A security firm needs a wheeled patrol robot for the night rounds of offices, warehouses and their paved yards. It drives itself, watches by day and in the dark, streams what it sees and returns to its dock alone. It works among people, so it needs an emergency stop, must hold on a ramp without power, and must be towable when dead. It is a mid-priced product.

The maker is a small robot builder with a sheet-metal and machine shop. It can pay for a couple of small steel moulds, but not for large ones or press tools.

| Target | Value |
|---|---|
| Volume | 100 a year |
| Length | at most 1,200 mm |
| Width, wheels at full lock | at most 820 mm, for 900 mm doorways |
| Height, head in any position | at most 1,000 mm |
| Mass | 50 kg, for two people to lift |
| Speed | at least 5 km/h |
| Ground | ramps of 1:10, thresholds of 20 mm |
| Ground clearance, fully loaded down | at least 65 mm |
| Turning circle between walls | at most 3.5 m |
| View | all round without end; 15° down to 40° up |
| Camera height, looking level | at least 650 mm |
| Running time | 8 h at 100 W average |
| Weather | IP54, up to 35 °C in the sun |
| Shove on the head | 200 N sideways |
| Knock on either end | 500 N |
| Tow rope | 600 N |
| Foot on the nose | 400 N |
| Kerb under a rear wheel | 500 N |
| Existing dock | two contacts, 70 mm apart, 250 mm above the floor |

**Design reasoning**

**What the ground asks of the wheels**

I estimate the parts at about 57 kg, over the 50 kg asked, so I size the drive for 57 kg, or 559 N. A 1:10 ramp takes 56 N, and rolling some 11 N. On 270 mm tyres that is 67 N × 0.135 m = 9 N m, or 4.5 N m for each of two driven wheels. A 20 mm threshold is harder: half the weight on an axle needs 280 × 70.7/115 = 172 N of push, or 11.6 N m a wheel for a moment.

**Steer the front, drive the rear**

Four fixed wheels that skid round would save the steering. With 0.7 friction and a 600 mm wheelbase, turning on the spot takes 0.7 × 559 × 0.3 = 117 N m. Over a 540 mm track that is about 29 N m a side, far above the ramp's need, and it marks indoor floors. Castors are cheap, but small ones stick at thresholds. So the front wheels steer, 35° at the inner and 25° at the outer. The rear axle's middle then runs on a radius of 600/tan 35° + 215 = 1,072 mm.

One motor with a differential would stop when one wheel spins. I buy a transaxle with a 150 W motor for each wheel instead. At 3,000 rpm a motor gives 0.48 N m; through 24:1 at 85 % that is 9.7 N m, rated at 9 and 22 at peak. The wheels turn at 125 rpm. Each motor has a 1.5 N m spring-applied brake, worth 36 N m at the wheel before losses, while the ramp asks 7.5 N m in all. A key-locked knob lifts both brakes for towing, and their release switches keep the drives dead meanwhile.

**Four wheels on uneven paving**

Two short wishbones a side carry each front wheel. The rear axle sits in one trailing cradle. Separate rear arms would follow the ground better, but would need a split axle. The price is that a bump under one rear wheel rolls the whole robot, and the front arms take up the difference.

All four dampers are the same bought unit, 110 mm between eyes with 18 mm of stroke, which gives about 30 mm at the wheel. The spring is 11 mm shorter than free at ride height: 11 × 17.6 = 194 N. Wishbones and uprights are milled aluminium. Knuckles and stub axles are steel, and the kingpins hardened stainless steel in greased bronze bushes.

The steering gearmotor gives 12 N m. Twisting both tyres at a standstill needs roughly 2 × 0.7 × 140 N × 0.025 m = 4.9 N m. The wheel's middle lies 77 mm outside its kingpin, so a 500 N kerb strike would put 38.5 N m into the linkage. A friction limiter at the crank slips at 25 N m. The encoder reads the crank, not the motor, so a slip loses no angle.

**A frame round the battery**

Eight hours at 100 W is 800 Wh; a 25.6 V, 40 Ah pack holds 1,024 Wh. It weighs 8.2 kg and belongs low between the axles. Two pairs of 20 × 20 × 1.5 mm steel tubes run below and above it, joined by 3 mm laser-cut bulkheads that also carry the suspension. A folded-sheet tub would need many reinforced pivot points; here the wishbones' pivots lie in plates that are cut anyway. The parts are welded and powder-coated.

Two 8 mm ribs through the front bulkheads hold the bumper plate and carry the tow lugs. For a foot on the nose, each takes 200 N × 170 mm = 34 N m on a section of 8 × 32 mm: 25 MPa at the front bulkhead. A foot over one of the body's posts is worse: the nearer rib takes 400 × 108/36 = 1,200 N, six times as much, which is 150 MPa, under the yield of 235. So the ribs are solid. Slots would save about 0.3 kg, but bring roughly 330 MPa beside them, past the yield of mild steel. A tow rope on one lug bends its root with 600 N × 24 mm, about 5 MPa, and the rib above it with 600 N × 40 mm, about 20 MPa with the pull itself.

**Skins without large moulds**

A moulded body a metre long is out of reach, and folded metal can't make round fenders. Body, hood and bumpers are vacuum-formed from ABS, 3 mm thick; body and hood have 3° of draft and 9 mm creases. The two moulds go to the lamp fascia and the head shell, which have many openings and close seams; both are ASA, 2.5 mm thick. Most small covers are nylon prints, which need no tools.

Formed sheet strays, so what must run true doesn't rest on it. The body's posts are screwed through slots. The neck cone stands on the pan housing and floats 2 mm over the hood on a foam ring.

**A head that turns without end**

A cable loop would need a stop and a way back, so a slip ring carries 17 cores up a hollow aluminium spindle. A 0.4 N m stepper and a 4:1 belt give 1.6 N m, rated at 1.2. A head of about 2.5 kg at a 0.1 m radius needs only 0.13 N m to reach 60°/s in 0.2 s.

A 200 N shove at 730 mm height loads the upper pan bearing with about 910 N and the lower with 710 N, as they stand 49 mm apart. At the top of the raised head, 885 mm up, the upper one sees about 1,550 N. These 6806 bearings bear roughly 3 kN at rest.

For tilt, a direct belt would drop the head when power fails. A 30:1 worm is meant to hold it. The tilting part needs about 1.5 kg × 9.81 × 0.09 m = 1.3 N m. At 30 % efficiency the worm gives 0.4 × 30 × 0.3 = 3.6 N m; I rate it at 2.5. A clutch slips at 5 N m when a hand forces the head. The lead angle is 4.8°, so locking relies on friction above about 0.08, a thin margin under vibration. A shake test without power must prove it; if the head sinks, the stepper needs a brake.

**Dry electronics, cool enough**

The boards, drivers and fuses lie in a welded aluminium box with a gasketed lid. A sealed box would be drier, but it holds some 50 W, so a fan draws filtered air from a louvre in the hood. At 3 l/s the air warms by 50/(3 × 1.2) = 14 K, before the sun's share.

Cables enter through split frames with their plugs on. Those to the cradle hang in loops for its travel. The stop button acts through a safety relay on the contactor, the drives' torque and the brakes' supply, while the computer stays on.

**Building and opening it**

The frame comes first, then steering, suspension and cradle, battery, box, pan unit, lidar and fascia. The body drops over them, followed by bumpers, belly covers and wheels. The head is built on the bench and plugs on last.

For service, two set screws free the head. The cone and the hood follow, then the duct, and the box's lid opens on the boards. The battery slides out on the right, but only after half of the belly tub is off. A hatch would be quicker; since the robot charges in place, I accept this.

**Check against the brief**

The model doesn't yet have the changes that this list asks for before release: it still has the narrower wheel stance, the softer springs without an anti-roll bar, the higher head and hood, the closer ribs, and the full 57 kg.

- Volume: met on tools, with two small steel moulds and three plain forming tools. The shop's hours for two robots a week are to be worked out.
- Length: met, about 1,065 mm.
- Width: met, 663 mm straight, over the hub caps, and about 735 mm at full lock.
- Height: met, about 900 mm with the head fully up and the springs extended.
- Mass: missed, about 57 kg. The steel frame and the drive are where to save. At least 8 kg must come out of them before release, as a wider stance adds some; until then the battery comes out before a lift, which leaves 57 − 8.2 = 48.8 kg, to be checked on a scale.
- Speed: met, 125 rpm × 0.848 m = 6.4 km/h.
- Ramp and threshold: met on torque. Grip is to be tested, as the threshold asks 172/280 = 0.61 of friction under the rear tyres.
- Clearance: met, 92 mm under the screw heads and about 77 mm on the bump stops.
- Turning circle: met, about 3.1 m over the outer front fender.
- View: met, endless, 20° down to 45° up. An infrared ring and a thermal camera serve the dark, a 4G and Wi-Fi router the stream.
- Camera height: met, 729 mm, and 714 mm with the springs down; with the head 60 mm lower, 669 and 654 mm.
- Running time: met, 10.2 h by capacity when new.
- IP54 and heat: to be tested. I expect about 52 °C in the box.
- Shove: missed near the top of the head. The bearings hold, but only 559 N × 0.27 m = 151 N m keeps the robot on its wheels, so 200 N tips it from about 755 mm up. Before release the wheels must stand wider, and head and hood 60 mm lower: at 50 kg, a shove at 840 mm then needs 168/490 = 0.34 m in place of 0.27. The width asked leaves room for about 0.35 m, 0.33 in front and 0.37 behind, so a tipping test must confirm it. The lean on the front springs, up to 15 mm a side, can use up the 7 mm to spare, so an anti-roll bar or stiffer springs must be worked out first. Still to be worked out are the fenders, stub axles and half-shafts for that stance, and the room for pan drive, slip ring and air duct under the lower hood.
- Knock: met by the frame in the middle of a bumper. The front plate sees 250 N × 120 mm on its angle section, 48 MPa, and each upper rail at the tail 250 N × 121 mm, 47 MPa. A knock on a corner, which brings the nearer rail to about 157 MPa, and the ABS bumpers are to be tested.
- Tow rope: met, at the stresses above. How a dead robot steers on the rope is open, as its 236:1 gearmotor resists turning. A towing test must show it; if the wheels don't follow, the crank needs a release from the motor.
- Foot: met by the ribs, 25 MPa from the middle of the nose, and 150 MPa from over one of the body's posts. Farther out isn't: at 150 mm the nearer rib may see 400 × 168/36 = 1,867 N, or 232 MPa, right at yield, so the ribs must stand wider apart. The ABS nose and its glued posts are still to be calculated.
- Kerb: not yet shown as a whole. The 17 mm half-shaft sees 500 N × 35 mm, 36 MPa, where it leaves the axle tube. The welded cradle, and the cross tube that holds its dampers, are to be worked out and tested.
- Dock: met at ride height, with 34 mm discs to allow for sag. Backing onto it alone is to be tested, as the lidar looks forward.
- Cost: not costed. The parts list must be priced to show a mid-priced product.

design.py (build123d, millimetres) builds the pieces and their assembly, and ends with product, the parts list, where each made piece names the folder of its shop programs. Its other words: bodies: what moves as one, the first standing still; joins: how the copies of a body hold; joints: a tree, each at 0 in the pose drawn; stops: copies that meet at the end of a range; loops: pins that close a linkage; couples: gears, screws, belts and cables; rolls: how it runs on the floor; springs: their two ends; cables: drawn only; order: each copy with the way it comes from, and how far; show: about six seconds of the product at work; along: threaded on before the wire is fixed; yearly: how many are made in a year; spec: the ratings, loads, sizes and flows of such a product; drives: what moves each axis; tools: tool points with their payload. Part 1 of 6:

FILE: design.py
"""Four-wheeled security patrol robot with a pan-tilt head. The nose points to -y, the front axle lies at y = 0."""
import functools
import math

from build123d import *


# ---------------------------------------------------------------- wheels
WHEEL_R, TYRE_W, RIM_R, TREADS = 135, 66, 90, 28
FRONT_X = 292  # half the front track
REAR_X, WHEELBASE = 250, 600  # half the rear track, and the axle distance

# ---------------------------------------------------------------- formed shells; a corner is (u, v) or (u, v, radius)
SKIN, DRAFT = 3, 3
CREASE_R = 9  # the hot sheet needs round creases
LEAN = math.tan(math.radians(DRAFT))
BELT_Z, STRIP_H = 213, 10  # the grey body's lower edge; the light strip lies under it
NOSE_Y, BODY_X, CORNER_R, SHOULDER = -250, 220, 100, 11
TAIL_Y = 800
BODY_PLAN = [(205, NOSE_Y, CORNER_R), (BODY_X, 110, 2000), (BODY_X, 440, 2000), (205, TAIL_Y, CORNER_R)]
DECK = [(840, 100), (840, 400), (385, 567, 620), (-280, 272), (-280, 100)]
FENDERS = [(0, 190, 330), (WHEELBASE, 180, 300)]  # axle y, radius at the body, half span on the tool
FENDER_FALL, FENDER_BLEND = 0.055, 16
FENDER_EDGES = [[(284, -200), (323, 10, 900), (292, 200)], [(270, 400), (289, WHEELBASE, 1200), (268, 800)]]
MARKER_AT, MARKER = (277, -8), (38, 124)
HOOD_Z, HOOD_X, HOOD_FACET = 429, 182, 23
HOOD_TAIL = 690
HOOD_PLAN = [(157, -260), (HOOD_X, 70, 900), (HOOD_X, 270, 300), (100, HOOD_TAIL, 80)]
# the hood stays low behind the neck, so that the face clears it at every pan and tilt
HOOD_TOP = [(760, 300), (760, 465), (440, 690, 200), (228, 569, 160), (30, 556, 380), (-275, 338), (-275, 300)]
FASCIA_PLAN = [(0, -186, 560), (135, -154, 3), (168, -112, 3), (HOOD_X, 70, 900), (HOOD_X, 200)]
SLOT_Z, LINER_Y, FASCIA_END, WALL = 394, -45, 85, 2.5
MOULD_DRAFT = 1  # the cheeks and the slot's floor taper by it
TAPER = math.tan(math.radians(MOULD_DRAFT))
COVE = WALL / 2  # the radius in the mouldings' inside corners
SHUT_OFF, WING_KNEE = 4, 55  # the lean of steel that shuts on steel; behind this y the top edges of the fascia's wings take it, under the deck
LINER_SCREW_Z, LIDAR_HOLE, POCKET_WALL = 401, 55, 2.2
DECK_GAP = 1.5
HOOD_SCREW_Z, BUTTON_Y, CONTROLS_X, CONTROLS_Y = 472, 620, 60, 745  # the stop button on the hood; tow knob, main switch and charge socket on the tail
VENT_Y, VENT_Z, VENT, VENT_R, VENT_RIM, LOUVRES = 388, 559, (90, 54), 8, 6, (7, 7.5)  # a vent in each flank of the hood; the louvres' number and pitch
VENT_HOLE, VENT_HOLES, VENT_PEGS = 24, [(u, v) for u in (-29, 0, 29) for v in (14, -14)], [(48, 0), (-48, 0)]
BUMPER_Z, BUMPER_X, BUMPER_FLARE, BUMPER_RAMP, BUMPER_CORNER, BUMPER_END, BUMPER_R = 143, 201, 0.12, 0.25, 96, -172, 10
BOND = 0.1  # glue line
STRIP_Z = BELT_Z - STRIP_H - 0.2
SONAR_D, SONAR_HOLE, SONAR_PITCH, SONAR_PAIRS, SONAR_Z, UPPER_SONAR_Z = 20, 16, 28, (-95, 0, 95), 180, 359
SONAR_RECESS, SONAR_RECESS_W, SONAR_GRIP = 1, 26, 2.7
BUMPER_SCREW_X, BUMPER_SCREW_Z = 142, 174
LAMP_X, LAMP_Z, LAMP_W, LAMP_RECESS, LAMP_Y = 81, 361, 50, 62, -157
LAMP_DEPTH, LAMP_STEP, UPPER_SONAR_Y = 30, (56, 3), -173.5
BROW_X, BROW_Z, BROW_RIB_X = 124, 320, 32  # the upper light strip
LIDAR_Y, LIDAR_Z = -100, 376
LINER_SCREWS = (-150, -98, -44, 44, 98, 150)
SONARS = [x + s * SONAR_PITCH / 2 for x in SONAR_PAIRS for s in (-1, 1)]
LUG_X, LUG_Y, LUG_Z, LUG_T = 18, -140, 118, 8  # the tow lugs under the bumper
PANEL, PANEL_T = [(78, 224, 9), (97, 239, 9), (111, 283, 3.8)], 6

# ---------------------------------------------------------------- neck and head; head sizes are from the tilt axis
PAN_Y, WAIST_Z, TILT_Z = 60, 594, 682
PAN_POSE, TILT_POSE = 25, 7
WAIST_R, CONE_TOP_R, CONE_ANGLE, HOOD_HOLE = 47, 61, 19, 100
CONE_TOP = WAIST_Z - 2
COLLAR_W, COLLAR_H, CLIP_X, CLIP_Y, BRACKET_DEPTH = 5, 4.5, 94, 46, SKIN + 0.12
CONE_FLOAT, CLIP_H, CLIP_HOLE = 2, COLLAR_H + 1, 6  # the formed hood may stray by 1.5 under the cone and its clips
CONE_GASKET, CONE_LEDGE = (106, 122, 8), 5.5  # the foam ring's diameters and free height; the ledge that squeezes it, over the hood
LABYRINTH, PLUG_R, PLUG_HOLE = (33, 39, 3.5), (58, 61.5), 7  # the groove under the waist ring; the plugs over the head's set screws
BOWL_R, BOWL_FLAT, BOWL_RIM, BOWL_FLOOR = 95, 76, 20, -82
HEAD_X, FACE_Y, SEAM_Y, SEAM_GAP, CHEEK_Z = 88.5, -162, -138, 0.3, -32
HEAD_SIDE, ROOF_R = [(-170, -80), (127, -80), (127, 58, 58), (-10, 110, 420), (-170, 129)], 47
KEEL_Y, KEEL_TOP = -10, 150
KEEL = [(66, -56, 10), (95, -25), (95, KEEL_TOP)]
BOWL_GAP, BEVEL_LANDS = 1.5, [(0, 46), (14, 44)]  # where the bowl grazes the keel's bevels they are cut square: each cut's swing about the tilt axis and its radius
FACE, FACE_BEVEL, BEVEL_BLEND = [(62, -55, 10), (83, -32, 8), (79, 126, 44)], 23, 10
EYE_X, EYE_Z, EYE_D, EYE_DEPTH, MIC_Z = 35, 47, 57, 11, 101
CHEEK_ARC = [(-131, 47), (-60, 24), (10, -24)]
CHEEK_TRIM = [(-130, 40), (-64, 18), (-9, -30), (-134, -30)]
FACE_SCREW, TRIM_T, LENS_T = (-117, -24), 1.6, 3
LIP_GAP, LIP_T, LIP_L, SEAM_GASKET = 1.4, 1.8, 8, 2  # the face's lip under the shell, and the free height of the foam on it
VISOR, BAFFLE_Y, BAFFLE_T, PILE = [(14, BOWL_RIM), (30, 54)], -4, 5, (3, 3.4)  # the bowl's raised back; the gap round the bowl, and the free height of the pile in it
BARREL_D, O_RING, O_GROOVE, PORT_L = 44, 3, (48.8, 13.5, 17.5), 20  # the groove's diameter, and its walls from the face
CHEEK_RIBS = [[(-122, 16), (-82, 1), (-45, -22)], [(-122, 3), (-96, -8), (-72, -23)], [(-122, -10), (-110, -16), (-99, -23)]]

# ---------------------------------------------------------------- frame
TUBE, TUBE_WALL, TUBE_R, PLATE, BAR_T = 20, 1.5, 2, 3, 5
EDGE_BREAK = 0.3  # on cut edges that a hand meets, where the piece is too large to tumble
RAIL_X, LOW_Z, TOP_Z = 50, 107, 295  # middles of the rails
LOW_RAIL, TOP_RAIL = (-55, 413), (-112, 755)
FLOOR_Z, DECK_Z = LOW_Z - TUBE / 2, TOP_Z + TUBE / 2 + BAR_T  # under the lower rails; on the cross bars
LONG_SLEEVE, WELDED_PLAY, MILLED_PLAY = 70, 0.3, 0.1  # a fork is so much wider than its sleeve, until its bolt draws it in
AXLE_GAP, MID_Y, REAR_Y, END_PLATE_Y, BUMPER_SEAT_Y = LONG_SLEEVE + WELDED_PLAY, 185, 410, -208, -226
REAR_HALF, REAR_FLANGE, REAR_TUBES = 176, 17, (LOW_Z, TOP_Z - TUBE)  # the rear bulkhead's half width and flanges; the heights of its cross tubes
RIB_Z = (142, 174)  # the tow ribs, where they pass through both front bulkheads
END_PLATE_Z, END_FLANGE, BODY_POST, POST_SLOT, POST_WASHER = (152, 200), 28, (90, -191), (10, 7), 1.6
FASCIA_BARS, NECK_BARS, BOX_BARS, BELLY_BARS = (-100, -60), (-26, 110), (200, 635), (0, 150, 228, 368)
LIDAR_FOOT_X, FOOT_X, INNER_FOOT_X, POST_X, BELLY_X, ENCODER_X = 75, 90, 72, 135, 30, 18
FASCIA_POSTS = [(s * POST_X, y) for y in FASCIA_BARS for s in (1, -1)]
SHEET, TUB_Y, TUB_X, BODY_SCREW_Z = 2, (190, 406), 180, 290
BATTERY_DOOR = (199, 399, 278)  # y, y and z of the notch in the body's right side, which the tub closes
SPLASH_X, SPLASH_Y, SPLASH_LIP, SPLASH_T = 201, (-48, 138), 22, 1
SKID_BEND_Y, SKID_ANGLE, SKID_L, SPEAKER_AT, SPEAKER_SCREW = -62, 20, 110, (96, 64), 31
THIN, BATTERY, BATTERY_Y = 1.5, (300, 190, 150), 299
BATTERY_Z = LOW_Z + TUBE / 2 + THIN
TRAY_LIP, TRAY_FLARE, CLAMP_SCREWS, CLAMP_PAD = 18, (14, 6), [(35, -11), (-35, -11)], (60, 2)  # the screws' y and z from the battery's underside; the pad's length and free height
BODY_SCREWS = [(Vector(s * (BODY_X - (BODY_SCREW_Z - BELT_Z) * LEAN), y, BODY_SCREW_Z), Vector(s, 0, LEAN).normalized()) for s in (1, -1)
               for y in (220, sum(TUB_Y) / 2, 376)]
CHARGE_X, CHARGE_Z, PAD_T, CONTACT_HOLE, CONTACT_PEG, PEG_HOLE = 35, 250, 4, 10.4, 11.5, (4, 2.4)

# ---------------------------------------------------------------- suspension
FORK, BOSS_W, ARM_T = 26, 23.8, 20  # the sleeve in every fork; what turns on it between two bush flanges
MILLED_FORK, WELDED_FORK, LEAD_IN = FORK + MILLED_PLAY, FORK + WELDED_PLAY, 0.5
SLEEVE_D, BUSH_BORE, BUSH_D, BOLT_HOLE = 11.95, 12, 14, 8.4
ARM_X, ARM_L, ARM_Z, ARM_ROOT, ARM_LEG, DAMPER_AT = 80, 100, (110, 195), LONG_SLEEVE / 2 - 1.1, 12, 66
LUG_L, DAMPER_STROKE, SPRING_SEATS, SPRING_D, SPRING_WIRE = 40, 9, (29, 85), 34, 4
DAMPER_TOP = (RAIL_X + TUBE / 2 + LUG_L, TOP_Z)  # x, z
DAMPER_L = math.dist(DAMPER_TOP, (ARM_X + DAMPER_AT, ARM_Z[1]))
CRADLE_X, CRADLE_PIVOT, CRADLE_TUBE, AXLE_BOLT, AXLE_D = 150, (435, 150), (470, 148), 29, 32  # pivot and tube: y, z
CRADLE_END = CRADLE_X + WELDED_FORK / 2 + 2 * PLATE  # half the tube's length
REAR_DAMPER_TOP, REAR_DAMPER_LEAN = (REAR_Y + PLATE + LUG_L, REAR_TUBES[1]), math.radians(40)
REAR_DAMPER_FOOT = (REAR_DAMPER_TOP[0] + DAMPER_L * math.sin(REAR_DAMPER_LEAN), REAR_DAMPER_TOP[1] - DAMPER_L * math.cos(REAR_DAMPER_LEAN))
BLOCK_SCREW, BLOCK_TAP, BLOCK_BACK = 15, 17, REAR_Y + PLATE - CRADLE_PIVOT[0]
MOTOR_AT, MOTOR_R, MOTOR_L, BRAKE_L = (-48, 65), 31, 88, 28  # y and z of the left wheel's motor from the axle; the right wheel's is turned half round

# ---------------------------------------------------------------- knuckles, hubs and steering
KINGPIN_X, KNUCKLE, FLANGE_D, FLANGE_Z, FLANGE_SCREWS = 215, (28, 31.8), 60, (28, 34), [(u, v) for u in (12, -12) for v in (21, -21)]
KINGPIN_D, KINGPIN_HEAD, LUG_GAP, LUG_H, ARM_SCREW_X, FLUTE = 11.97, (16, 5), 34, 12, 18, (33, 7)
WHEEL_PCD, HUB_Z, HUB_BEARINGS = 64, (-27, -13, -3, 18), (-22, 4)  # from the wheel's middle plane
LINK_T, ARM_BALL, CRANK_Y, CRANK_BALL, CRANK_RANGE = 12, (-20, 75), 150, (13, -75), 28.5  # 35 degrees at the inner wheel, 25 at the outer
BALL_Z, ROD_END_L, STEER_PLATE_Z, STEER_PLATE_T, STEER_PCD = WHEEL_R + LINK_T, 20, 159, 6, 45
TIE_L = KINGPIN_X + ARM_BALL[0] - CRANK_BALL[0] - 2 * ROD_END_L
ARM_TAP, STUB_PILOT, TIE_TAP = 17, (16, 3.5), 18
CRANK_T, CRANK_BORE, CRANK_TOP, MAGNET_SCREWS = 8, 26.1, WHEEL_R + LINK_T / 2, [(0, -31), (0, -43)]
LIMITER_R, LIMITER_Z, END_WASHER, DRIVER_HOLE, ENCODER_H = 22.5, (127, 153), (16, 3), 10, 15
MAGNET_Z = FLOOR_Z + BAR_T + ENCODER_H + 1.5
STOP_R, STOP_ANGLE = 45, CRANK_RANGE + 1.5 + math.degrees(math.asin(16 / 45))  # two M8 screws stop the crank 1.5 degrees past its range
STEER_STOPS = [(s * STOP_R * math.sin(math.radians(STOP_ANGLE)), CRANK_Y - STOP_R * math.cos(math.radians(STOP_ANGLE))) for s in (1, -1)]

# ---------------------------------------------------------------- pan and tilt drives
NECK_Z, NECK_X, NECK_Y, HOUSING_PCD, PAN_BEARINGS = 500, (62, 77), (-12, 157), 64, (503, 552)
PAN_TEETH, PAN_CENTRES, BELT_LOW, PULLEY_Z = (80, 20), 67.3, 480, (468, 487.5)
CODE_RING, READ_HEAD_SCREWS = (70, 6), [(9, -44), (-9, -44)]  # the pan encoder: its ring's diameter and height; from the pan axis
SLIP_Z, SLIP_PCD, SLIP_FEET, SLIP_L = 452, 35, [(u, v) for u in (52, -52) for v in (14, -14)], 40
HOUSING_R, HOUSING_FLANGE, CONE_FOOT, CONE_SCREWS = 38, 8, 3, [(31, 0), (-31, 0)]  # the cone is centred and screwed on the housing's flange
HUB_R, SEAT_Z, SPIGOT_D, SPIGOT_TOP, CONNECTOR_D = 27, 572, 29.96, 591, 19.9  # the head sits on the spindle's flange
CONNECTOR_FLANGE, MATING_L, SOCKET_L, ROTOR_PLUG_L, SOCKET_PIN = 1.5, 8, 20, 30, (240, 580)  # the pin's angle and height
PLUG_SEAT, PLUG_PEG = (31, 1.7), (0, 13)  # the head's plug floats in this counterbore, and its peg clocks it
HEAD_DOWEL_L, HEAD_DOWEL_HOLE = 20, 15  # it stands 13 proud, and is 5 deep in the head before the contacts meet
LOCK_Z, LOCK_ANGLES, HEAD_DOWEL = 582, (10, 120), (0, -21)  # two cone-pointed set screws hold it there, and a dowel turns it
NEMA, NEMA_HOLES = 42, [(u, v) for u in (15.5, -15.5) for v in (15.5, -15.5)]  # NEMA 17
YOKE_SCREWS, BOWL_SCREWS = [(u, v) for u in (17, -17) for v in (12, -12)], [(0, 43), (0, -43)]
YOKE_X, YOKE_W, YOKE_Z, YOKE_T, LEDGE_Z, YOKE_SLOT, YOKE_SCREW_Z = 41, 34, (-79, 17), 8, -56, 12.6, SEAT_Z + 5
TILT_RANGE, TILT_STOPS, STOP_PIN = (-20, 45), (-21, 47), (22, -20, 6)  # the pins' radius, angle from straight down, and diameter
MODULE, WORM_D, WHEEL_TEETH, WHEEL_W, WORM_X, BACKLASH = 1.25, 15, 30, 10, 8, 0.25
LEAD_ANGLE = math.degrees(math.asin(MODULE / WORM_D))
WORM_LEAD = math.pi * MODULE / math.cos(math.radians(LEAD_ANGLE))
WHEEL_D = MODULE * WHEEL_TEETH / math.cos(math.radians(LEAD_ANGLE))
WORM_Z, WORM_WALLS, WORM_THREAD, WORM_CREST = -(WHEEL_D + WORM_D) / 2, (-28, -22, 22, 26), 11, 8
CARRIER_SCREWS, CARRIER_DOWELS = [(22.5, 11.5), (22.5, -11.5)], [(15.5, 13), (15.5, -13)]
TILT_ARM_X, TILT_ARM_T, TILT_ARM_SCREWS, RETAINER_X = 49, 10, (80, 92), 14.5
WHEEL_FACES, DISC_H = (WORM_X - WHEEL_W / 2, WORM_X + WHEEL_W / 2), 1.4
TILT_SEAT, WORM_SEAT, NEMA_PILOT, YOKE_BORE, YOKE_TAP, TILT_ARM_TAP, PIN_D = 22.03, 18.99, 22, 20, 12, 11, 3
STOP_PIN_SEAT, HEAD_DOWEL_SEAT = 5.98, 3.98  # reamed under size: only their press fit keeps these pins in their through holes
CAMERA_PLATE_Y, CAMERA_SCREW = -112, 15
BRACKET_X, BRACKET_Z, BRACKET_HOLE, BRACKET_PEGS = 72, 60, 8.5, [(-104, 22), (-104, 0)]  # the pegs' holes lie under the cheek trims
SHELL_BOSSES = [(s * BRACKET_X, BRACKET_Z + k * BRACKET_HOLE) for k in (-1, 1) for s in (1, -1)]

# ---------------------------------------------------------------- electronics box
BOX_Y, BOX_X, BOX_H = (182, 646), (158, 86), 108  # its ends, and its half width at each; it tapers as the hood does
BOX_Z, BOX_TOP, BOX_TAPER = DECK_Z + THIN, DECK_Z + BOX_H, (BOX_X[0] - BOX_X[1]) / (BOX_Y[1] - BOX_Y[0])
BOX_SCREWS = [(s * x, y) for x, y in zip((FOOT_X, INNER_FOOT_X), BOX_BARS) for s in (1, -1)]
BOX_RIM, LID_GASKET, LID_Z = 21, (1, 8, 3), BOX_TOP + SHEET + 2  # the gasket's two edges from the wall, and its free height
LID_SCREWS = [*((s * (BOX_X[0] - (y - BOX_Y[0]) * BOX_TAPER + 15), y) for y in range(205, 626, 105) for s in (1, -1)),
              *((s * x, y) for x, y in ((55, BOX_Y[0] - 15), (40, BOX_Y[1] + 15)) for s in (1, -1))]
HOOD_SCREWS = [(Vector(x, HOOD_TAIL - (HOOD_SCREW_Z - HOOD_Z) * LEAN, HOOD_SCREW_Z), Vector(0, 1, LEAN).normalized()) for x in (20, -20)]
HOOD_INSIDE = SKIN / math.cos(math.radians(DRAFT))
# a split entry frame over a 24-pole cut-out in each end, so that leads go in with their plugs on; it grips each cable, of this diameter, in a hole of its own
ENTRY, ENTRY_CUTOUT, ENTRY_Z, ENTRY_PITCH, ENTRY_SCREWS = (147, 58, 17), (112, 36), 385, (12, 18), [(u, v) for u in (65, -65) for v in (16, -16)]
ENTRY_ROWS = ([{"steering encoder": 3, "pan encoder": 3, "lidar": 4, "speaker": 3, "front strips": 3, "lamps": 3, "front sonars": 3},
               {"steering motor": 5, "tilt encoder": 3, "tilt motor": 4, "day camera": 4, "second camera": 4, "cheeks": 3, "pan motor": 4}],
              [{"battery plus": 6, "battery minus": 6, "battery bus": 3, "tow switches": 4, "right brake": 4, "right encoder": 4, "to switch": 6, "from switch": 6, "stop button": 4},
               {"left brake": 4, "left encoder": 4, "left motor": 8, "right motor": 8, "dock plus": 4, "dock minus": 4, "tail strip": 3, "rear sonars": 3, "charge socket": 6}])
ENTRY_HOLES = {name: (end, (k - (len(row) - 1) / 2) * ENTRY_PITCH[0], (0.5 - j) * ENTRY_PITCH[1], d)
               for end, rows in enumerate(ENTRY_ROWS) for j, row in enumerate(rows) for k, (name, d) in enumerate(row.items())}
# each unit: x, y of its middle, and its width, length and height; it has an ear with a screw at each end
UNITS = {"Steering driver": (-108, 255, 50, 70, 26), "Contactor": (-102, 345, 46, 50, 52), "Safety relay": (-60, 362, 23, 90, 50), "Fuse holder": (-96, 430, 24, 60, 24),
         "Branch fuse": (-62, 454, 24, 40, 20), "Busbar": (16, 498, 40, 42, 20), "Precharge resistor": (49, 495, 16, 30, 14), "Drive controller": (-46, 556, 80, 110, 28),
         "Converter": (29, 578, 60, 64, 32), "Router": (77, 528, 26, 100, 54)}
UNIT_SCREWS = [(x, y + s * (length / 2 + 7)) for x, y, _, length, _ in UNITS.values() for s in (1, -1)]
ROUTER_PORTS, RJ45 = (0, 16, 32, 48), (15, 13, 25)  # along its terminal rail; a booted plug's width and height, and how far it stands proud
# on the box's right wall, by y and z: the charge diodes and the bonding stud inside, the clips of the battery's leads outside
DIODES_AT, DIODES, DIODE_SCREWS, BOND_AT = (510, 360), (70, 30, 18), (42, -42), (440, 360)
LEAD_CLIPS, CLIP_BORE, CLIP_REACH = [(y, 323) for y in (395, 510, 625)], 13, 16
BOARD, BOARD_HOLES, BOARDS_AT = (100, 80), [(u, v) for u in (45, -45) for v in (35, -35)], ((85, 252), (-22, 252))
# keyed sockets, of another series or pin count for each pin-out: where they stand on their boards
BODY_SOCKETS = {"cheeks": (-32, -33), "speaker": (-16, -33), "lamps": (0, -33), "front strips": (16, -33), "front sonars": (32, -33), "bus out": (-44, -12),
                "fan": (-44, 12), "audio in": (-44, -25), "battery bus": (44, 12), "bus in": (44, -12),
                "contactor": (-32, 33), "stop relay": (-16, 33), "supply": (0, 33), "tail strip": (16, 33), "rear sonars": (32, 33)}
PAN_TILT_SOCKETS = {"pan encoder": (-32, -33), "tilt encoder": (-14, -33), "tilt motor": (6, -33), "pan motor": (28, -33), "bus in": (44, -12), "bus out": (-44, -12),
                    "supply": (0, 33)}
TRAY_AT, TRAY, TRAY_MOUNTS, MOUNT_H = (33, 388), (150, 150), [(u, v) for u in (62, -62) for v in (68, -68)], 15
COMPUTER, COMPUTER_HOLES = (150, 120, 52), [(u, v) for u in (50, -50) for v in (50, -50)]  # VESA 100
COMPUTER_PORTS, PORT_Z = {"audio": (-45, -1), "network": (0, -1), "bus": (45, -1), "supply": (-45, 1)}, 19  # x and end; the signal ports face the free room over the boards
FILTERS_AT, FILTER_CUTOUT, FILTER_FOOT, FAN_SCREWS, ANTENNA_AT = (TRAY_AT, (-36, 580)), 68, 6, [(25, 25), (-25, -25)], (50, 530)  # the fan blows in over the computer
DUCT, DUCT_WALL, DUCT_WEIR, DUCT_EAR, DUCT_GASKET = (88, 96), 1.5, 22, 3, (8, 5.6)  # the weir's height over the mouth's floor; the foam's free and fitted thickness
DUCT_SCREWS = [(FILTERS_AT[0][0], FILTERS_AT[0][1] + s * (DUCT[1] / 2 + 7)) for s in (1, -1)]


# ================================================================ sketches and places that many pieces use
UP = (Align.CENTER, Align.CENTER, Align.MIN)
X, Y, Z = Vector(1, 0, 0), Vector(0, 1, 0), Vector(0, 0, 1)
SIDES = (1, -1)


def moved_in(corners, inset, closed=True):
    """The corners of a path moved to its left by inset, with the radii that go with them."""
    at, out = [Vector(c[:2]) for c in corners], []
    for k, c in enumerate(corners):
        before = (at[k] - at[k - 1] if closed or k else at[1] - at[0]).normalized()
        after = (at[(k + 1) % len(at)] - at[k]).normalized() if closed or k < len(at) - 1 else before
        point = at[k] + Z.cross(before + after) * (inset / (1 + before.dot(after)))
        radius = [r - math.copysign(1, before.cross(after).Z) * inset for r in c[2:]]
        out.append((point.X, point.Y, *(r for r in radius if r > 0.2)))
    return out


def outline(corners, inset=0):
    """A face from corners (u, v) or (u, v, radius), moved in by inset."""
    turn = sum(a[0] * b[1] - b[0] * a[1] for a, b in zip(corners, [*corners[1:], corners[0]]))
    corners = moved_in(corners[::1 if turn > 0 else -1], inset)
    with BuildSketch() as s:
        Polygon(*[c[:2] for c in corners], align=None)
        for u, v, r in (c for c in corners if len(c) > 2):
            fillet(s.vertices().sort_by_distance((u, v, 0))[0], r)
    return s.sketch


def both(half):
    """Corners of the right half, and their mirror image."""
    return [*half, *[(-c[0], *c[1:]) for c in half[::-1] if c[0]]]


def pairs(x, *ys):
    return [(s * x, y) for y in ys for s in SIDES]


def shifted(points, by):
    return [(u + by[0], v + by[1]) for u, v in points]


def aim(at, way, across=None):
    """The place whose z axis points along way."""
    return Plane(at, z_dir=way, x_dir=across).location


def bore(at, way, d, length, mode=Mode.SUBTRACT):
    """A round hole or boss in the piece being built, from at along way."""
    add(Solid.make_cylinder(d / 2, length, Plane(at, z_dir=way)), mode=mode)


def seat(at, way, d, length):
    """A bore through the piece being built, with a lead-in at each end."""
    bore(at, way, d, length)
    for mouth, inward in ((Vector(at), way), (Vector(at) + way * length, -way)):
        lead_in(mouth, inward, d)


def lead_in(at, way, d):
    add(Solid.make_cone(d / 2 + LEAD_IN, d / 2, LEAD_IN, Plane(at, z_dir=way)), mode=Mode.SUBTRACT)


def block(xs, ys, zs, mode=Mode.ADD):
    """A block between the given faces in the piece being built."""
    add(Solid.make_box(*(abs(b - a) for a, b in (xs, ys, zs)), Plane((min(xs), min(ys), min(zs)))), mode=mode)


def height(profile, y):
    """The top of a side profile at y, and the normal there."""
    hits = [(v, e) for e in profile.edges() for v in e.intersect(Edge.make_line((y, 0), (y, 900))) or []]
    top, edge = max(hits, key=lambda h: h[0].Y)
    slope = edge.tangent_at(Vector(top))
    return top.Y, Vector(0, -slope.Y / slope.X, 1).normalized()


def band(points, width):
    """A round-ended band along the arc through three points."""
    with BuildSketch() as s:
        SlotArc(Edge.make_three_point_arc(*points), width)
    return s.sketch


def sheet_section(path, thickness):
    """Section of bent sheet: path is one face, and the metal lies to its left."""
    return outline([*path, *moved_in(path, thickness, closed=False)[::-1]])


def holes(points, d):
    """Round holes in the sketch being drawn."""
    add([Pos(*at) * Face(Wire.make_circle(d / 2)) for at in points], mode=Mode.SUBTRACT)


def turned(profile):
    """The solid that a profile of (radius, z) sweeps about z."""
    with BuildPart() as p:
        with BuildSketch(Plane.XZ):
            add(outline(profile))
        revolve(axis=Axis.Z)
    return p.part


def ring_profile(inner, outer, low, high, edge=0.3):
    a, b = inner / 2, outer / 2
    return [(a, low), (b - edge, low), (b, low + edge), (b, high - edge), (b - edge, high), (a, high)] if edge else [(a, low), (b, low), (b, high), (a, high)]


def circle(d, count, start=0):
    return [(d / 2 * math.cos(a := math.radians(start + 360 * k / count)), d / 2 * math.sin(a)) for k in range(count)]


# ================================================================ the skin
def faceted(plan, level, side_view, foot, edge_at, facet):
    """A drafted plan cut to a side view, with a facet along its shoulder; it lies CREASE_R inside the outer face."""
    with BuildPart() as p:
        with BuildSketch(Plane.XY.offset(foot)):
            add(outline(both(plan), CREASE_R + (foot - level) * LEAN))
        extrude(amount=370, taper=DRAFT)
        with BuildSketch(Plane.YZ):
            add(outline(side_view, CREASE_R))
        extrude(amount=300, both=True, mode=Mode.INTERSECT)
        chamfer(p.edges().sort_by_distance(edge_at)[0], facet - 0.45 * CREASE_R)  # runs on along both sides
        split(bisect_by=Plane.XY.offset(level - 25))
    return p.part


@functools.cache
def body_form(wall):
    """The grey body as a solid, wall inside its outer face, with the fenders as wide as on the forming tool."""
    foot = BELT_Z - 13
    with BuildPart() as p:
        add(faceted(BODY_PLAN, BELT_Z, DECK, foot - 2, (0, NOSE_Y, 285), SHOULDER))
        offset(amount=CREASE_R - wall)
        for y, r, x in FENDERS:
            with BuildSketch(Plane.XY.offset(WHEEL_R)):
                with Locations((0, y)):
                    add(outline(both([(x + (r - wall) * LEAN, 0), (x, r - wall - (x - 100) * FENDER_FALL, 8), (100, r - wall)])))
            revolve(axis=Axis((0, y, WHEEL_R), X), revolution_arc=180)
        split(bisect_by=Plane.XY.offset(foot))
        roots = [e for e in p.edges() if e.geom_type not in (GeomType.LINE, GeomType.CIRCLE) and 150 < abs(e.center().X) < 240 and e.center().Z > foot + 1
                 and any(math.hypot(e.center().Y - y, e.center().Z - WHEEL_R) < r for y, r, _ in FENDERS)]
        fillet(roots, FENDER_BLEND + wall)
    return p.part


@functools.cache
def deck_opening():
    """Plan of the hole in the deck in which the fascia and the hood stand; the hood lifts out through it."""
    return outline(both([(0, -193, 560), (138.5, -160, 8), (173.5, -115, 8), *moved_in(both(HOOD_PLAN), -DECK_GAP)[1:4]]))


def on_deck(x):
    """A point on the tail's deck, and the normal there."""
    z, normal = height(outline(DECK), CONTROLS_Y)
    return Vector(x, CONTROLS_Y, z), normal


def fender_plan():
    return outline(both([(FENDER_EDGES[0][0][0], -300), *FENDER_EDGES[0], *FENDER_EDGES[1], (FENDER_EDGES[1][-1][0], 850)]))


def marker_plan(grow=0):
    with BuildSketch() as s:
        SlotOverall(MARKER[1] + 2 * grow, MARKER[0] + 2 * grow, rotation=90)
    return s.sketch


def battery_door():
    """The notch's edge, in y and z.."""
    front, back, top = BATTERY_DOOR
    return [(front, BELT_Z - 25), (front, top, 10), (back, top, 10), (back, BELT_Z - 25)]


def body_holes():
    tail = Plane((0, TAIL_Y, BELT_Z), x_dir=-X, z_dir=(0, 1, LEAN))
    return [*((hole, 5.5) for hole in BODY_SCREWS), *((on_deck(k * CONTROLS_X), 22.5) for k in (-1, 0, 1)),
            *(((tail.from_local_coords((s * CHARGE_X, CHARGE_Z - BELT_Z, 0)), tail.z_dir), CONTACT_HOLE) for s in SIDES)]


def make_body():
    """Grey lower body with its four fenders: vacuum-formed ABS, routed and painted."""
    with BuildPart() as p:
        add(body_form(0))
        split(bisect_by=Plane.XY.offset(BELT_Z))
        add(body_form(SKIN), mode=Mode.SUBTRACT)
        with BuildSketch():
            add(fender_plan())
            add(deck_opening(), mode=Mode.SUBTRACT)
            with Locations(*pairs(*MARKER_AT)):
                add(marker_plan(), mode=Mode.SUBTRACT)
        extrude(amount=600, mode=Mode.INTERSECT)
        with BuildSketch(Plane.YZ):
            add(outline(battery_door()))
        extrude(amount=-BODY_X - 10, mode=Mode.SUBTRACT)
        for (at, way), d in body_holes():
            bore(at + way, -way, d, SKIN + 2)
    return p.part


@functools.cache
def hood_form(wall):
    """The hood as a solid, wall inside its outer face; it runs on below its trim line."""
    with BuildPart() as p:
        add(faceted(HOOD_PLAN, HOOD_Z, HOOD_TOP, 310, (0, HOOD_TAIL, 520), HOOD_FACET))
        offset(amount=CREASE_R - wall)
        split(bisect_by=Plane.XY.offset(HOOD_Z - 12))
    return p.part


def on_hood(x, y):
    """A point on the hood's top, and the normal there."""
    z, normal = height(outline(HOOD_TOP), y)
    return Vector(x, y, z), normal


def flank(s):
    """On the hood's outer face, in the middle of a vent; z points outward, and y up."""
    (x0, y0, _), (x1, y1, _) = HOOD_PLAN[2:]
    out = Vector(s * (y1 - y0), x0 - x1, 0).normalized()
    x = x0 + (x1 - x0) * (VENT_Y - y0) / (y1 - y0) - (VENT_Z - HOOD_Z) * LEAN / abs(out.X)
    return aim((s * x, VENT_Y, VENT_Z), out + Z * LEAN, Z.cross(out))


def vent_plan(grow=0):
    with BuildSketch() as s:
        RectangleRounded(VENT[0] + 2 * grow, VENT[1] + 2 * grow, VENT_R + grow)
    return s.sketch


def make_hood():
    """Gloss black hood: vacuum-formed ABS, with the neck's hole routed and a vent drilled in each flank. With the head, the cone and four screws off, it lifts away from all of the electrics."""
    with BuildPart() as p:
        add(hood_form(0))
        split(bisect_by=Plane.XY.offset(HOOD_Z))
        add(hood_form(SKIN), mode=Mode.SUBTRACT)
        bore((0, PAN_Y, HOOD_Z), Z, HOOD_HOLE, 300)
        for (at, way), d in hood_holes():
            bore(at + way, -way, d, SKIN + 2)
    return p.part


def make_hood_vent():
    """Louvres that shed the rain outward: the intake on the hood's left flank, the outlet on its right. Two pegs locate it.."""
    (count, pitch), proud = LOUVRES, 7
    with BuildPart() as p:
        for z, grow in ((BOND, VENT_RIM), (1.5, VENT_RIM), (proud, 2)):
            with BuildSketch(Plane.XY.offset(z)):
                add(vent_plan(grow))
        loft(ruled=True)
        with BuildPart(mode=Mode.SUBTRACT):
            with BuildSketch(Plane.YZ.offset(-VENT[0] / 2)):
                with GridLocations(pitch, 0, count, 1):
                    Polygon(*[(proud / 2 - z + u * (pitch - 1.8) / 2, z) for u, z in ((-1, 0), (1, 0), (1, proud), (-1, proud))], align=None)
            extrude(amount=VENT[0])
            with BuildSketch():
                add(vent_plan())
            extrude(amount=proud, mode=Mode.INTERSECT)
        with BuildSketch():
            add(vent_plan())
        extrude(amount=2, mode=Mode.SUBTRACT)
        with Locations(*VENT_PEGS):
            add(turned([(0, -2.4), (1.4, -2.4), (1.9, -1.9), (1.9, 1), (0, 1)]))
    return p.part


def make_deck_seal():
    """Lip strip stuck round the hood."""
    with BuildPart() as p:
        with BuildSketch(Plane.YZ):
            add(outline(DECK, -2))
            add(outline(DECK, 0.5), mode=Mode.SUBTRACT)
        extrude(amount=BODY_X, both=True)
        with BuildSketch(Plane.XY.offset(HOOD_Z)):
            add(outline(both(HOOD_PLAN), -DECK_GAP - 3))
            split(bisect_by=Plane.XZ.offset(-PAN_Y - 80), keep=Keep.BOTTOM)
        extrude(amount=150, mode=Mode.INTERSECT)
        with BuildSketch(Plane.XY.offset(HOOD_Z)):
            add(outline(both(HOOD_PLAN), -BOND))
        extrude(amount=150, taper=DRAFT, mode=Mode.SUBTRACT)
    return p.part


def hood_holes():
    vents = [((plane.from_local_coords(at), plane.z_dir), d) for plane in (Plane(flank(s)) for s in SIDES) for points, d in ((VENT_HOLES, VENT_HOLE), (VENT_PEGS, 4)) for at in points]
    return [*((on_hood(s * CLIP_X, CLIP_Y), CLIP_HOLE) for s in SIDES), (on_hood(0, BUTTON_Y), 22.5), *((h, 4.5) for h in HOOD_SCREWS), *vents]


@functools.cache
def bumper_form(wall):
    """The bumper as a solid, wall inside its outer face: upright in front, its sides drawn in toward a round lower edge that rises to the nose."""
    foot, top, back = BUMPER_Z - 45, BELT_Z + 15, BUMPER_END + 60
    with BuildPart() as p:
        for z in (foot, top):
            x = BUMPER_X + (z - BUMPER_Z) * BUMPER_FLARE
            with BuildSketch(Plane.XY.offset(z)):
                add(outline(both([(x, NOSE_Y, BUMPER_CORNER), (x, back)]), wall))
        loft(ruled=True)
        split(bisect_by=Plane((0, NOSE_Y, BUMPER_Z + wall), z_dir=(0, BUMPER_RAMP, 1)))
        fillet([e for e in p.faces().sort_by(Axis.Z)[0].edges() if e.center().Y < back - 10], BUMPER_R - wall)
        split(bisect_by=Plane.XZ.offset(-BUMPER_END - 10))
    return p.part


def make_bumper():
    """Black bumper with three sonar recesses: vacuum-formed ABS. The rear one is the same piece."""
    with BuildPart() as p:
        add(bumper_form(0))
        add(bumper_form(SKIN), mode=Mode.SUBTRACT)
        block((-300, 300), (NOSE_Y - 1, BUMPER_END), (0, STRIP_Z - BOND), Mode.INTERSECT)
        with BuildSketch(Plane.XZ.offset(-NOSE_Y)):
            with Locations(*[(x, SONAR_Z) for x in SONAR_PAIRS]):
                SlotCenterToCenter(SONAR_PITCH, SONAR_RECESS_W)
        extrude(amount=-SONAR_RECESS, mode=Mode.SUBTRACT)
        for x in SONARS:
            bore((x, NOSE_Y, SONAR_Z), Y, SONAR_HOLE, 10)
        for s in SIDES:
            bore((s * BUMPER_SCREW_X, NOSE_Y, BUMPER_SCREW_Z), Y, 8, 20)
    return p.part


def make_bumper_block():
    """Boss bonded behind each screw hole of a bumper."""
    with BuildPart() as p:
        block((BUMPER_SCREW_X - 12, BUMPER_SCREW_X + 12), (NOSE_Y, END_PLATE_Y), (BUMPER_SCREW_Z - 14, STRIP_Z - BOND))
        add(bumper_form(SKIN + BOND), mode=Mode.INTERSECT)
        bore((BUMPER_SCREW_X, NOSE_Y, BUMPER_SCREW_Z), Y, 4.5, 60)
        bore((BUMPER_SCREW_X, NOSE_Y, BUMPER_SCREW_Z), Y, 8, BUMPER_SEAT_Y - NOSE_Y)
    return p.part


def make_bumper_block_right():
    with BuildPart() as p:
        add(make_bumper_block())
        mirror(about=Plane.YZ, mode=Mode.REPLACE)
    return p.part


def make_body_post():
    """Bonded inside the nose or the tail, and screwed through a slot in a bumper plate, which takes up the formed body's scatter.."""
    y, foot, low, high = BODY_POST[1], END_PLATE_Z[1], BELT_Z + 3, BELT_Z + 33
    with BuildPart() as p:
        with BuildSketch(Plane.YZ):
            add(outline([(NOSE_Y, low), (y - 22, low), (y - 3, foot), (y, foot), (y, low + 6), (NOSE_Y, high)]))
        extrude(amount=3.5, both=True)
        block((-12, 12), (NOSE_Y, NOSE_Y + SKIN + 5), (low, high))
        bore((0, y, foot), Z, 11, 24, Mode.ADD)
        bore((0, y, foot), Z, 17, 4, Mode.ADD)
        bore((0, y, foot), Z, 5, 12)
        split(bisect_by=Plane(NOSE_WALL).offset(-SKIN - BOND), keep=Keep.BOTTOM)
    return p.part


def belt_band(outer, inner, end):
    """Plan of a band that follows the nose between two insets."""
    with BuildSketch() as s:
        add(outline(both(BODY_PLAN), outer))
        add(outline(both(BODY_PLAN), inner), mode=Mode.SUBTRACT)
        split(bisect_by=Plane.XZ.offset(-end))
    return s.sketch


def make_belt_lens():
    """Opal diffuser between the body and a bumper, cut from sheet."""
    with BuildPart() as p:
        with BuildSketch():
            add(belt_band(0, 13, BUMPER_END - 8))
        extrude(amount=STRIP_H)
    return p.part


def make_nose_panel():
    """Raised trapezoid on the nose, bevelled all round; it lies on the plane z = 0, y up."""
    with BuildPart() as p:
        for z, inset in ((0, 0), (1.5, 0), (PANEL_T, 3.5)):
            with BuildSketch(Plane.XY.offset(z)):
                add(outline(both([(u, v - BELT_Z, r) for u, v, r in PANEL]), inset))
        loft(ruled=True)
        block((-120, 120), (264 - BELT_Z, 100), (0, 1), Mode.SUBTRACT)  # clears the wall where it turns into the shoulder
    return p.part


def make_marker_lens():
    """Oval lens in a front fender's crown, with a raised rim, and a flange that is bonded under it. It sits about the axle."""
    y, r, x = FENDERS[0]

    def crown(low, high):
        with BuildPart() as ring:
            with BuildSketch():
                Polygon(*[(u, r + d - (u - 100) * FENDER_FALL) for u, d in ((240, low), (x, low), (x, high), (240, high))], align=None)
            revolve(axis=Axis.X, revolution_arc=180)
        return ring.part

    with BuildPart() as p:
        for grow, low, high, mode in ((-0.4, -SKIN - 1, 2, Mode.ADD), (-3, 0.6, 3, Mode.SUBTRACT), (4, -SKIN - 2.4, -SKIN - BOND, Mode.ADD)):
            with BuildSketch():
                with Locations(MARKER_AT):
                    add(marker_plan(grow))
            add(extrude(amount=250, mode=Mode.PRIVATE) & crown(low, high), mode=mode)
    return p.part


def make_marker_lens_right():
    with BuildPart() as p:
        add(make_marker_lens())
        mirror(about=Plane.YZ, mode=Mode.REPLACE)
    return p.part


@functools.cache
def fascia_form(wall):
    with BuildPart() as p:
        with BuildSketch(Plane.XY.offset(290)):
            add(outline(both(FASCIA_PLAN), wall + (290 - HOOD_Z) * LEAN))
        extrude(amount=HOOD_Z - 270 + wall, taper=DRAFT)
    return p.part


def brow_lenses(grow):
    """The three windows of the upper light strip, seen from the front."""
    with BuildSketch() as s:
        add(outline(both([(0, BROW_Z - 6, 900), (BROW_X - 20, BROW_Z - 2.5, 80), (BROW_X, BROW_Z + 4), (BROW_X, BROW_Z + 7)]), -grow))
        with Locations(*pairs(BROW_RIB_X, BROW_Z)):
            Rectangle(6 - 2 * grow, 40, mode=Mode.SUBTRACT)
    return s.sketch


def slot_floor(y):
    """The height of the slot's floor, which drains to the front."""
    return SLOT_Z + (y + 175) * TAPER


def under_floor(depth):
    """All that lies more than depth under the slot's floor, or behind its flange."""
    y = LINER_Y + depth
    with BuildPart() as p:
        with BuildSketch(Plane.YZ):
            add(outline([(-220, 250), (150, 250), (150, 470), (y, 470), (y, slot_floor(y) - depth, COVE + depth), (-220, slot_floor(-220) - depth)]))
        extrude(amount=220, both=True)
    return p.part


def wing_top(y):
    """The height of the upper edge of the fascia's wings."""
    return HOOD_Z - 0.2 - (min(y, WING_KNEE) - LINER_Y) * TAPER - max(y - WING_KNEE, 0) * math.tan(math.radians(SHUT_OFF))


FASCIA_SIDE = [(-220, 283), (FASCIA_END, 412), *((y, wing_top(y)) for y in (FASCIA_END, WING_KNEE, -220))]


def lamp_pockets(wall):
    """The stepped pockets of both lamps, grown by wall."""
    with BuildPart() as p:
        for size, r, depth in (((LAMP_RECESS, LAMP_RECESS - 2), 14, 0), ((LAMP_STEP[0], LAMP_STEP[0] - 1), 11.5, LAMP_STEP[1]), ((LAMP_W + 0.6, LAMP_W + 0.6), 9.3, LAMP_DEPTH)):
            with BuildSketch(Plane.XZ.offset(-LAMP_Y - depth - wall)):
                with Locations(*pairs(LAMP_X, LAMP_Z)):
                    RectangleRounded(size[0] + 2 * wall, size[1] + 2 * wall, r + wall)
            extrude(amount=30 + depth, taper=-MOULD_DRAFT)
        fillet(p.edges().group_by(Axis.Y)[-1], COVE + wall)
    return p.part


def fascia_room():
    """The hollow behind the fascia, coved where its walls meet the slot's floor, the flange and the lamps' pockets."""
    with BuildPart() as p:
        add(fascia_form(WALL) & under_floor(WALL))
        floor = p.faces().sort_by_distance((0, LIDAR_Y, SLOT_Z))[0]
        fillet([e for e in floor.edges() if e.center().Y < LINER_Y - WALL], COVE)  # runs on up the flange
        with BuildPart(mode=Mode.INTERSECT) as q:
            add(fascia_form(WALL - 0.05))  # the pockets' coves run out inside the wall
            add(lamp_pockets(POCKET_WALL), mode=Mode.SUBTRACT)
            fillet([q.edges().sort_by_distance((s * LAMP_X, UPPER_SONAR_Y, LAMP_Z - LAMP_RECESS / 2))[0] for s in SIDES], COVE)  # runs on round each pocket
    return p.part

def make_fascia():
    """Black lamp fascia, moulded from the front; its top is the floor of the lidar slot."""
    with BuildPart() as p:
        add(fascia_form(0) & under_floor(0))
        add(fascia_room(), mode=Mode.SUBTRACT)
        block((-160, 160), (LINER_Y - 1, LINER_Y + 3), (LINER_SCREW_Z + 6, 500), Mode.SUBTRACT)
        with BuildSketch(Plane.YZ):
            add(outline(FASCIA_SIDE))
        extrude(amount=200, both=True, mode=Mode.INTERSECT)
        add(lamp_pockets(0), mode=Mode.SUBTRACT)
        fillet([p.edges().sort_by_distance((s * LAMP_X, UPPER_SONAR_Y, LAMP_Z + 1 - LAMP_RECESS / 2))[0] for s in SIDES], 1.5)  # runs on round each pocket's mouth
        for s in SIDES:
            for dx, d in ((-16, 4.5), (0, 10), (16, 4.5)):  # lamp screws and lead
                bore((s * LAMP_X + dx, LAMP_Y + LAMP_DEPTH, LAMP_Z), Y, d, 5)
            sonar = (s * SONAR_PITCH / 2, UPPER_SONAR_Y, UPPER_SONAR_Z)
            bore(sonar, Y, SONAR_D + 4, WALL, Mode.ADD)
            bore(sonar, -Y, SONAR_D + 1, 5)
            bore(sonar, Y, SONAR_HOLE, 10)
            bore((sonar[0], UPPER_SONAR_Y + WALL, UPPER_SONAR_Z), Y, SONAR_HOLE + 2, 5)
        with BuildSketch(Plane.XZ.offset(125)):
            add(brow_lenses(0.3))
        extrude(amount=80, mode=Mode.SUBTRACT)
        bore((0, LIDAR_Y, SLOT_Z - 10), Z, LIDAR_HOLE, 20)
        for x in LINER_SCREWS:  # bosses behind the flange
            add(Solid.make_cone(3.2, 3, 8, Plane((x, LINER_Y, LINER_SCREW_Z), z_dir=Y)))
            bore((x, LINER_Y, LINER_SCREW_Z), Y, 2.2, 10)
    return p.part


def make_fascia_post():
    """Bonded under the slot's floor, and screwed to two cross bars.."""
    with BuildPart() as p:
        for y in FASCIA_BARS:
            bore((0, y, DECK_Z), Z, 11, 100, Mode.ADD)
            bore((0, y, DECK_Z), Z, 5, 12)
        block((-1.5, 1.5), (FASCIA_BARS[0] + 4, FASCIA_BARS[1] - 4), (DECK_Z + 30, SLOT_Z))
        block((-10, 10), (FASCIA_BARS[0] - 8, FASCIA_BARS[1] + 8), (SLOT_Z - 5, SLOT_Z))
        add(under_floor(WALL + BOND), mode=Mode.INTERSECT)
    return p.part


def make_brow_lens():
    """Upper light strip: three lenses on one backing rail that is bonded behind the fascia."""
    with BuildPart() as p:
        with BuildSketch(Plane.XZ.offset(125)):
            add(brow_lenses(0))
        add(extrude(amount=80, mode=Mode.PRIVATE) & (fascia_form(0) - fascia_form(WALL + 1)))
        add(brow_rail(WALL + BOND, WALL + 2.2, BROW_X + 3, -7, 6))
    return p.part


def brow_rail(outer, inner, x, low, high):
    with BuildPart() as p:
        add(fascia_form(outer))
        add(fascia_form(inner), mode=Mode.SUBTRACT)
        block((-x, x), (-200, -125), (BROW_Z + low, BROW_Z + high), Mode.INTERSECT)
    return p.part


def make_slot_liner():
    """Matt back wall and ceiling of the lidar slot; the ceiling locates the hood's front."""
    with BuildPart() as p:
        with BuildSketch(Plane.XY.offset(HOOD_Z - 1)):
            add(outline(both([(136, -131, 4), (165, -96, 4), (168, LINER_Y)])))
        extrude(amount=3)
        block((-172, 172), (LINER_Y - 2.5, LINER_Y), (slot_floor(LINER_Y) + 0.3, HOOD_Z - 0.3))
        chamfer(p.edges().group_by(Axis.Z)[0].sort_by(Axis.Y)[-1], COVE - 0.25)  # clears the fascia's cove
        for x in LINER_SCREWS:
            bore((x, LINER_Y, LINER_SCREW_Z), -Y, 3.2, 5)
    return p.part


def hood_layer(low, high):
    """A layer over the hood's top, from low to high above it."""
    with BuildPart() as p:
        with BuildSketch(Plane.YZ):
            add(outline(HOOD_TOP, -high))
            add(outline(HOOD_TOP, -low), mode=Mode.SUBTRACT)
        extrude(amount=130, both=True)
        block((-130, 130), (PAN_Y - 130, PAN_Y + 130), (HOOD_Z, 700), Mode.INTERSECT)
    return p.part


def cone_form(grow):
    top, foot = CONE_TOP, 480
    with BuildPart() as p:
        with BuildSketch(Plane.XZ.offset(-PAN_Y)):
            add(outline(both([(CONE_TOP_R + (top - foot) * math.tan(math.radians(CONE_ANGLE)), foot), (CONE_TOP_R, top, 9)]), -grow))
            split(bisect_by=Plane.YZ)
        revolve(axis=Axis((0, PAN_Y, 0), Z))
    return p.part


def lock_places(z):
    """On the pan axis, with z along each of the head's set screws."""
    return [aim((0, 0, z), (u, v, 0), Z) for u, v in (circle(2, 1, angle)[0] for angle in LOCK_ANGLES)]


def make_neck_cone():
    """Fixed cone under the head. Its sleeve stands on the pan housing, so that its upstand runs true in the waist ring's groove; its collar floats over the hood."""
    (inner, outer, depth), flange = LABYRINTH, NECK_Z + HOUSING_FLANGE
    bore_r, top, pilot, foot = inner + 1.5, WAIST_Z + depth - 1, HOUSING_R + 0.3, flange + CONE_FOOT
    with BuildPart() as p:
        add(cone_form(0) & hood_layer(CONE_FLOAT, 150))
        add(cone_form(COLLAR_W) & hood_layer(CONE_FLOAT, COLLAR_H))
        add(cone_form(-WALL), mode=Mode.SUBTRACT)
        add(cone_form(-1) & hood_layer(CONE_LEDGE, CONE_LEDGE + 3))
        bore((0, PAN_Y, NECK_Z), Z, HOOD_HOLE, CONE_TOP - 10 - NECK_Z)
        bore((0, PAN_Y, CONE_TOP - 10), Z, 2 * bore_r + 1, 20)
        # upstand, sleeve, foot and pilot
        add(NECK * turned([(bore_r, top), (outer - 1.5, top), (outer - 1.5, CONE_TOP - 5), (bore_r + 2, CONE_TOP - 6), (bore_r + 2, foot + 4), (pilot + 2, foot),
                           (pilot + 2, flange - 5), (pilot + 0.8, flange - 5), (pilot, flange - 4), (pilot, flange), (HUB_R + 0.6, flange), (HUB_R + 0.6, foot), (bore_r, foot)]))
        for u, v in CONE_SCREWS:
            bore((u, PAN_Y + v, flange), Z, 3.6, CONE_FOOT)
        for place in lock_places(LOCK_Z):  # a key reaches the head's set screws through these
            add(PAN * place * ring(PLUG_HOLE, PLUG_HOLE + 8, PLUG_R[0], 70) & cone_form(-1))
            add(PAN * place * turned([(0, 30), (PLUG_HOLE / 2, 30), (PLUG_HOLE / 2, PLUG_R[1]), (5, PLUG_R[1]), (5, 70), (0, 70)]), mode=Mode.SUBTRACT)
    return p.part


def make_cone_gasket():
    """Stuck on the hood round the neck's hole."""
    with BuildPart() as p:
        add(hood_layer(0, CONE_GASKET[2]) & NECK * ring(*CONE_GASKET[:2], NECK_Z, CONE_TOP))
    return p.part


def make_neck_clip():
    """The small fitting on either side of the cone; it clamps the hood to its bracket, and its finger laps the collar. z is the hood's normal, x points outward."""
    with BuildPart() as p:
        with BuildSketch(Plane.XZ):
            add(outline([(-11, 0), (10, 0), (10, 6.5, 1), (6.5, 6.5, 1), (5, 3.5), (-5, 3.5), (-7, CLIP_H + 2, 2), (-16, CLIP_H + 2), (-16, CLIP_H),
                         (-11, CLIP_H)]))
        extrude(amount=5, both=True)
        bore((0, 0, 0), Z, 3.4, 10)
    return p.part


def bowl_form(inset):
    """A ball with two flats, its seam on top."""
    with BuildPart() as p:
        with BuildSketch(Plane.XZ):
            Circle(BOWL_R - inset)
            Rectangle(2 * (BOWL_FLAT - inset), 100, align=(Align.CENTER, Align.MIN), mode=Mode.INTERSECT)
        revolve(axis=Axis.X)
    return p.part


def make_bowl():
    """Ball-shaped cover that pans with the head and hides the tilt drive; its back rises into the head, which laps it at every tilt. About the tilt axis."""
    with BuildPart() as p:
        add(bowl_form(0))
        with BuildSketch(Plane.YZ):
            add(outline([(-100, BOWL_FLOOR), (-100, BOWL_RIM), *VISOR, (100, VISOR[1][1]), (100, BOWL_FLOOR)]))
        extrude(amount=100, both=True, mode=Mode.INTERSECT)
        with BuildPart(mode=Mode.SUBTRACT):
            add(bowl_form(WALL))
            split(bisect_by=Plane.XY.offset(BOWL_FLOOR + 3))
        bore((0, 0, -100), Z, 56.5, 30)
        for x, y in BOWL_SCREWS:
            bore((x, y, -100), Z, 3.4, 30)
        for u, v in circle(2 * WAIST_R - 4, 6)[1:3]:  # drains
            bore((u, v, BOWL_FLOOR + 4), Vector(u, v, -8), 3, 12)
        with Locations(*[aim((-BOWL_FLAT, s * ENCODER_X, 0), -X) for s in SIDES]):  # for the tilt encoder
            CounterSinkHole(1.7, 3.4, WALL + 1, 90)
    return p.part


def cheek_x(y):
    return HEAD_X - (y - SEAM_Y) * TAPER


def cheek(s):
    """The plane of a cheek, with the head's y and z; s * z points outward."""
    return aim((s * cheek_x(0), 0, 0), (1, s * TAPER, 0), (-s * TAPER, 1, 0))
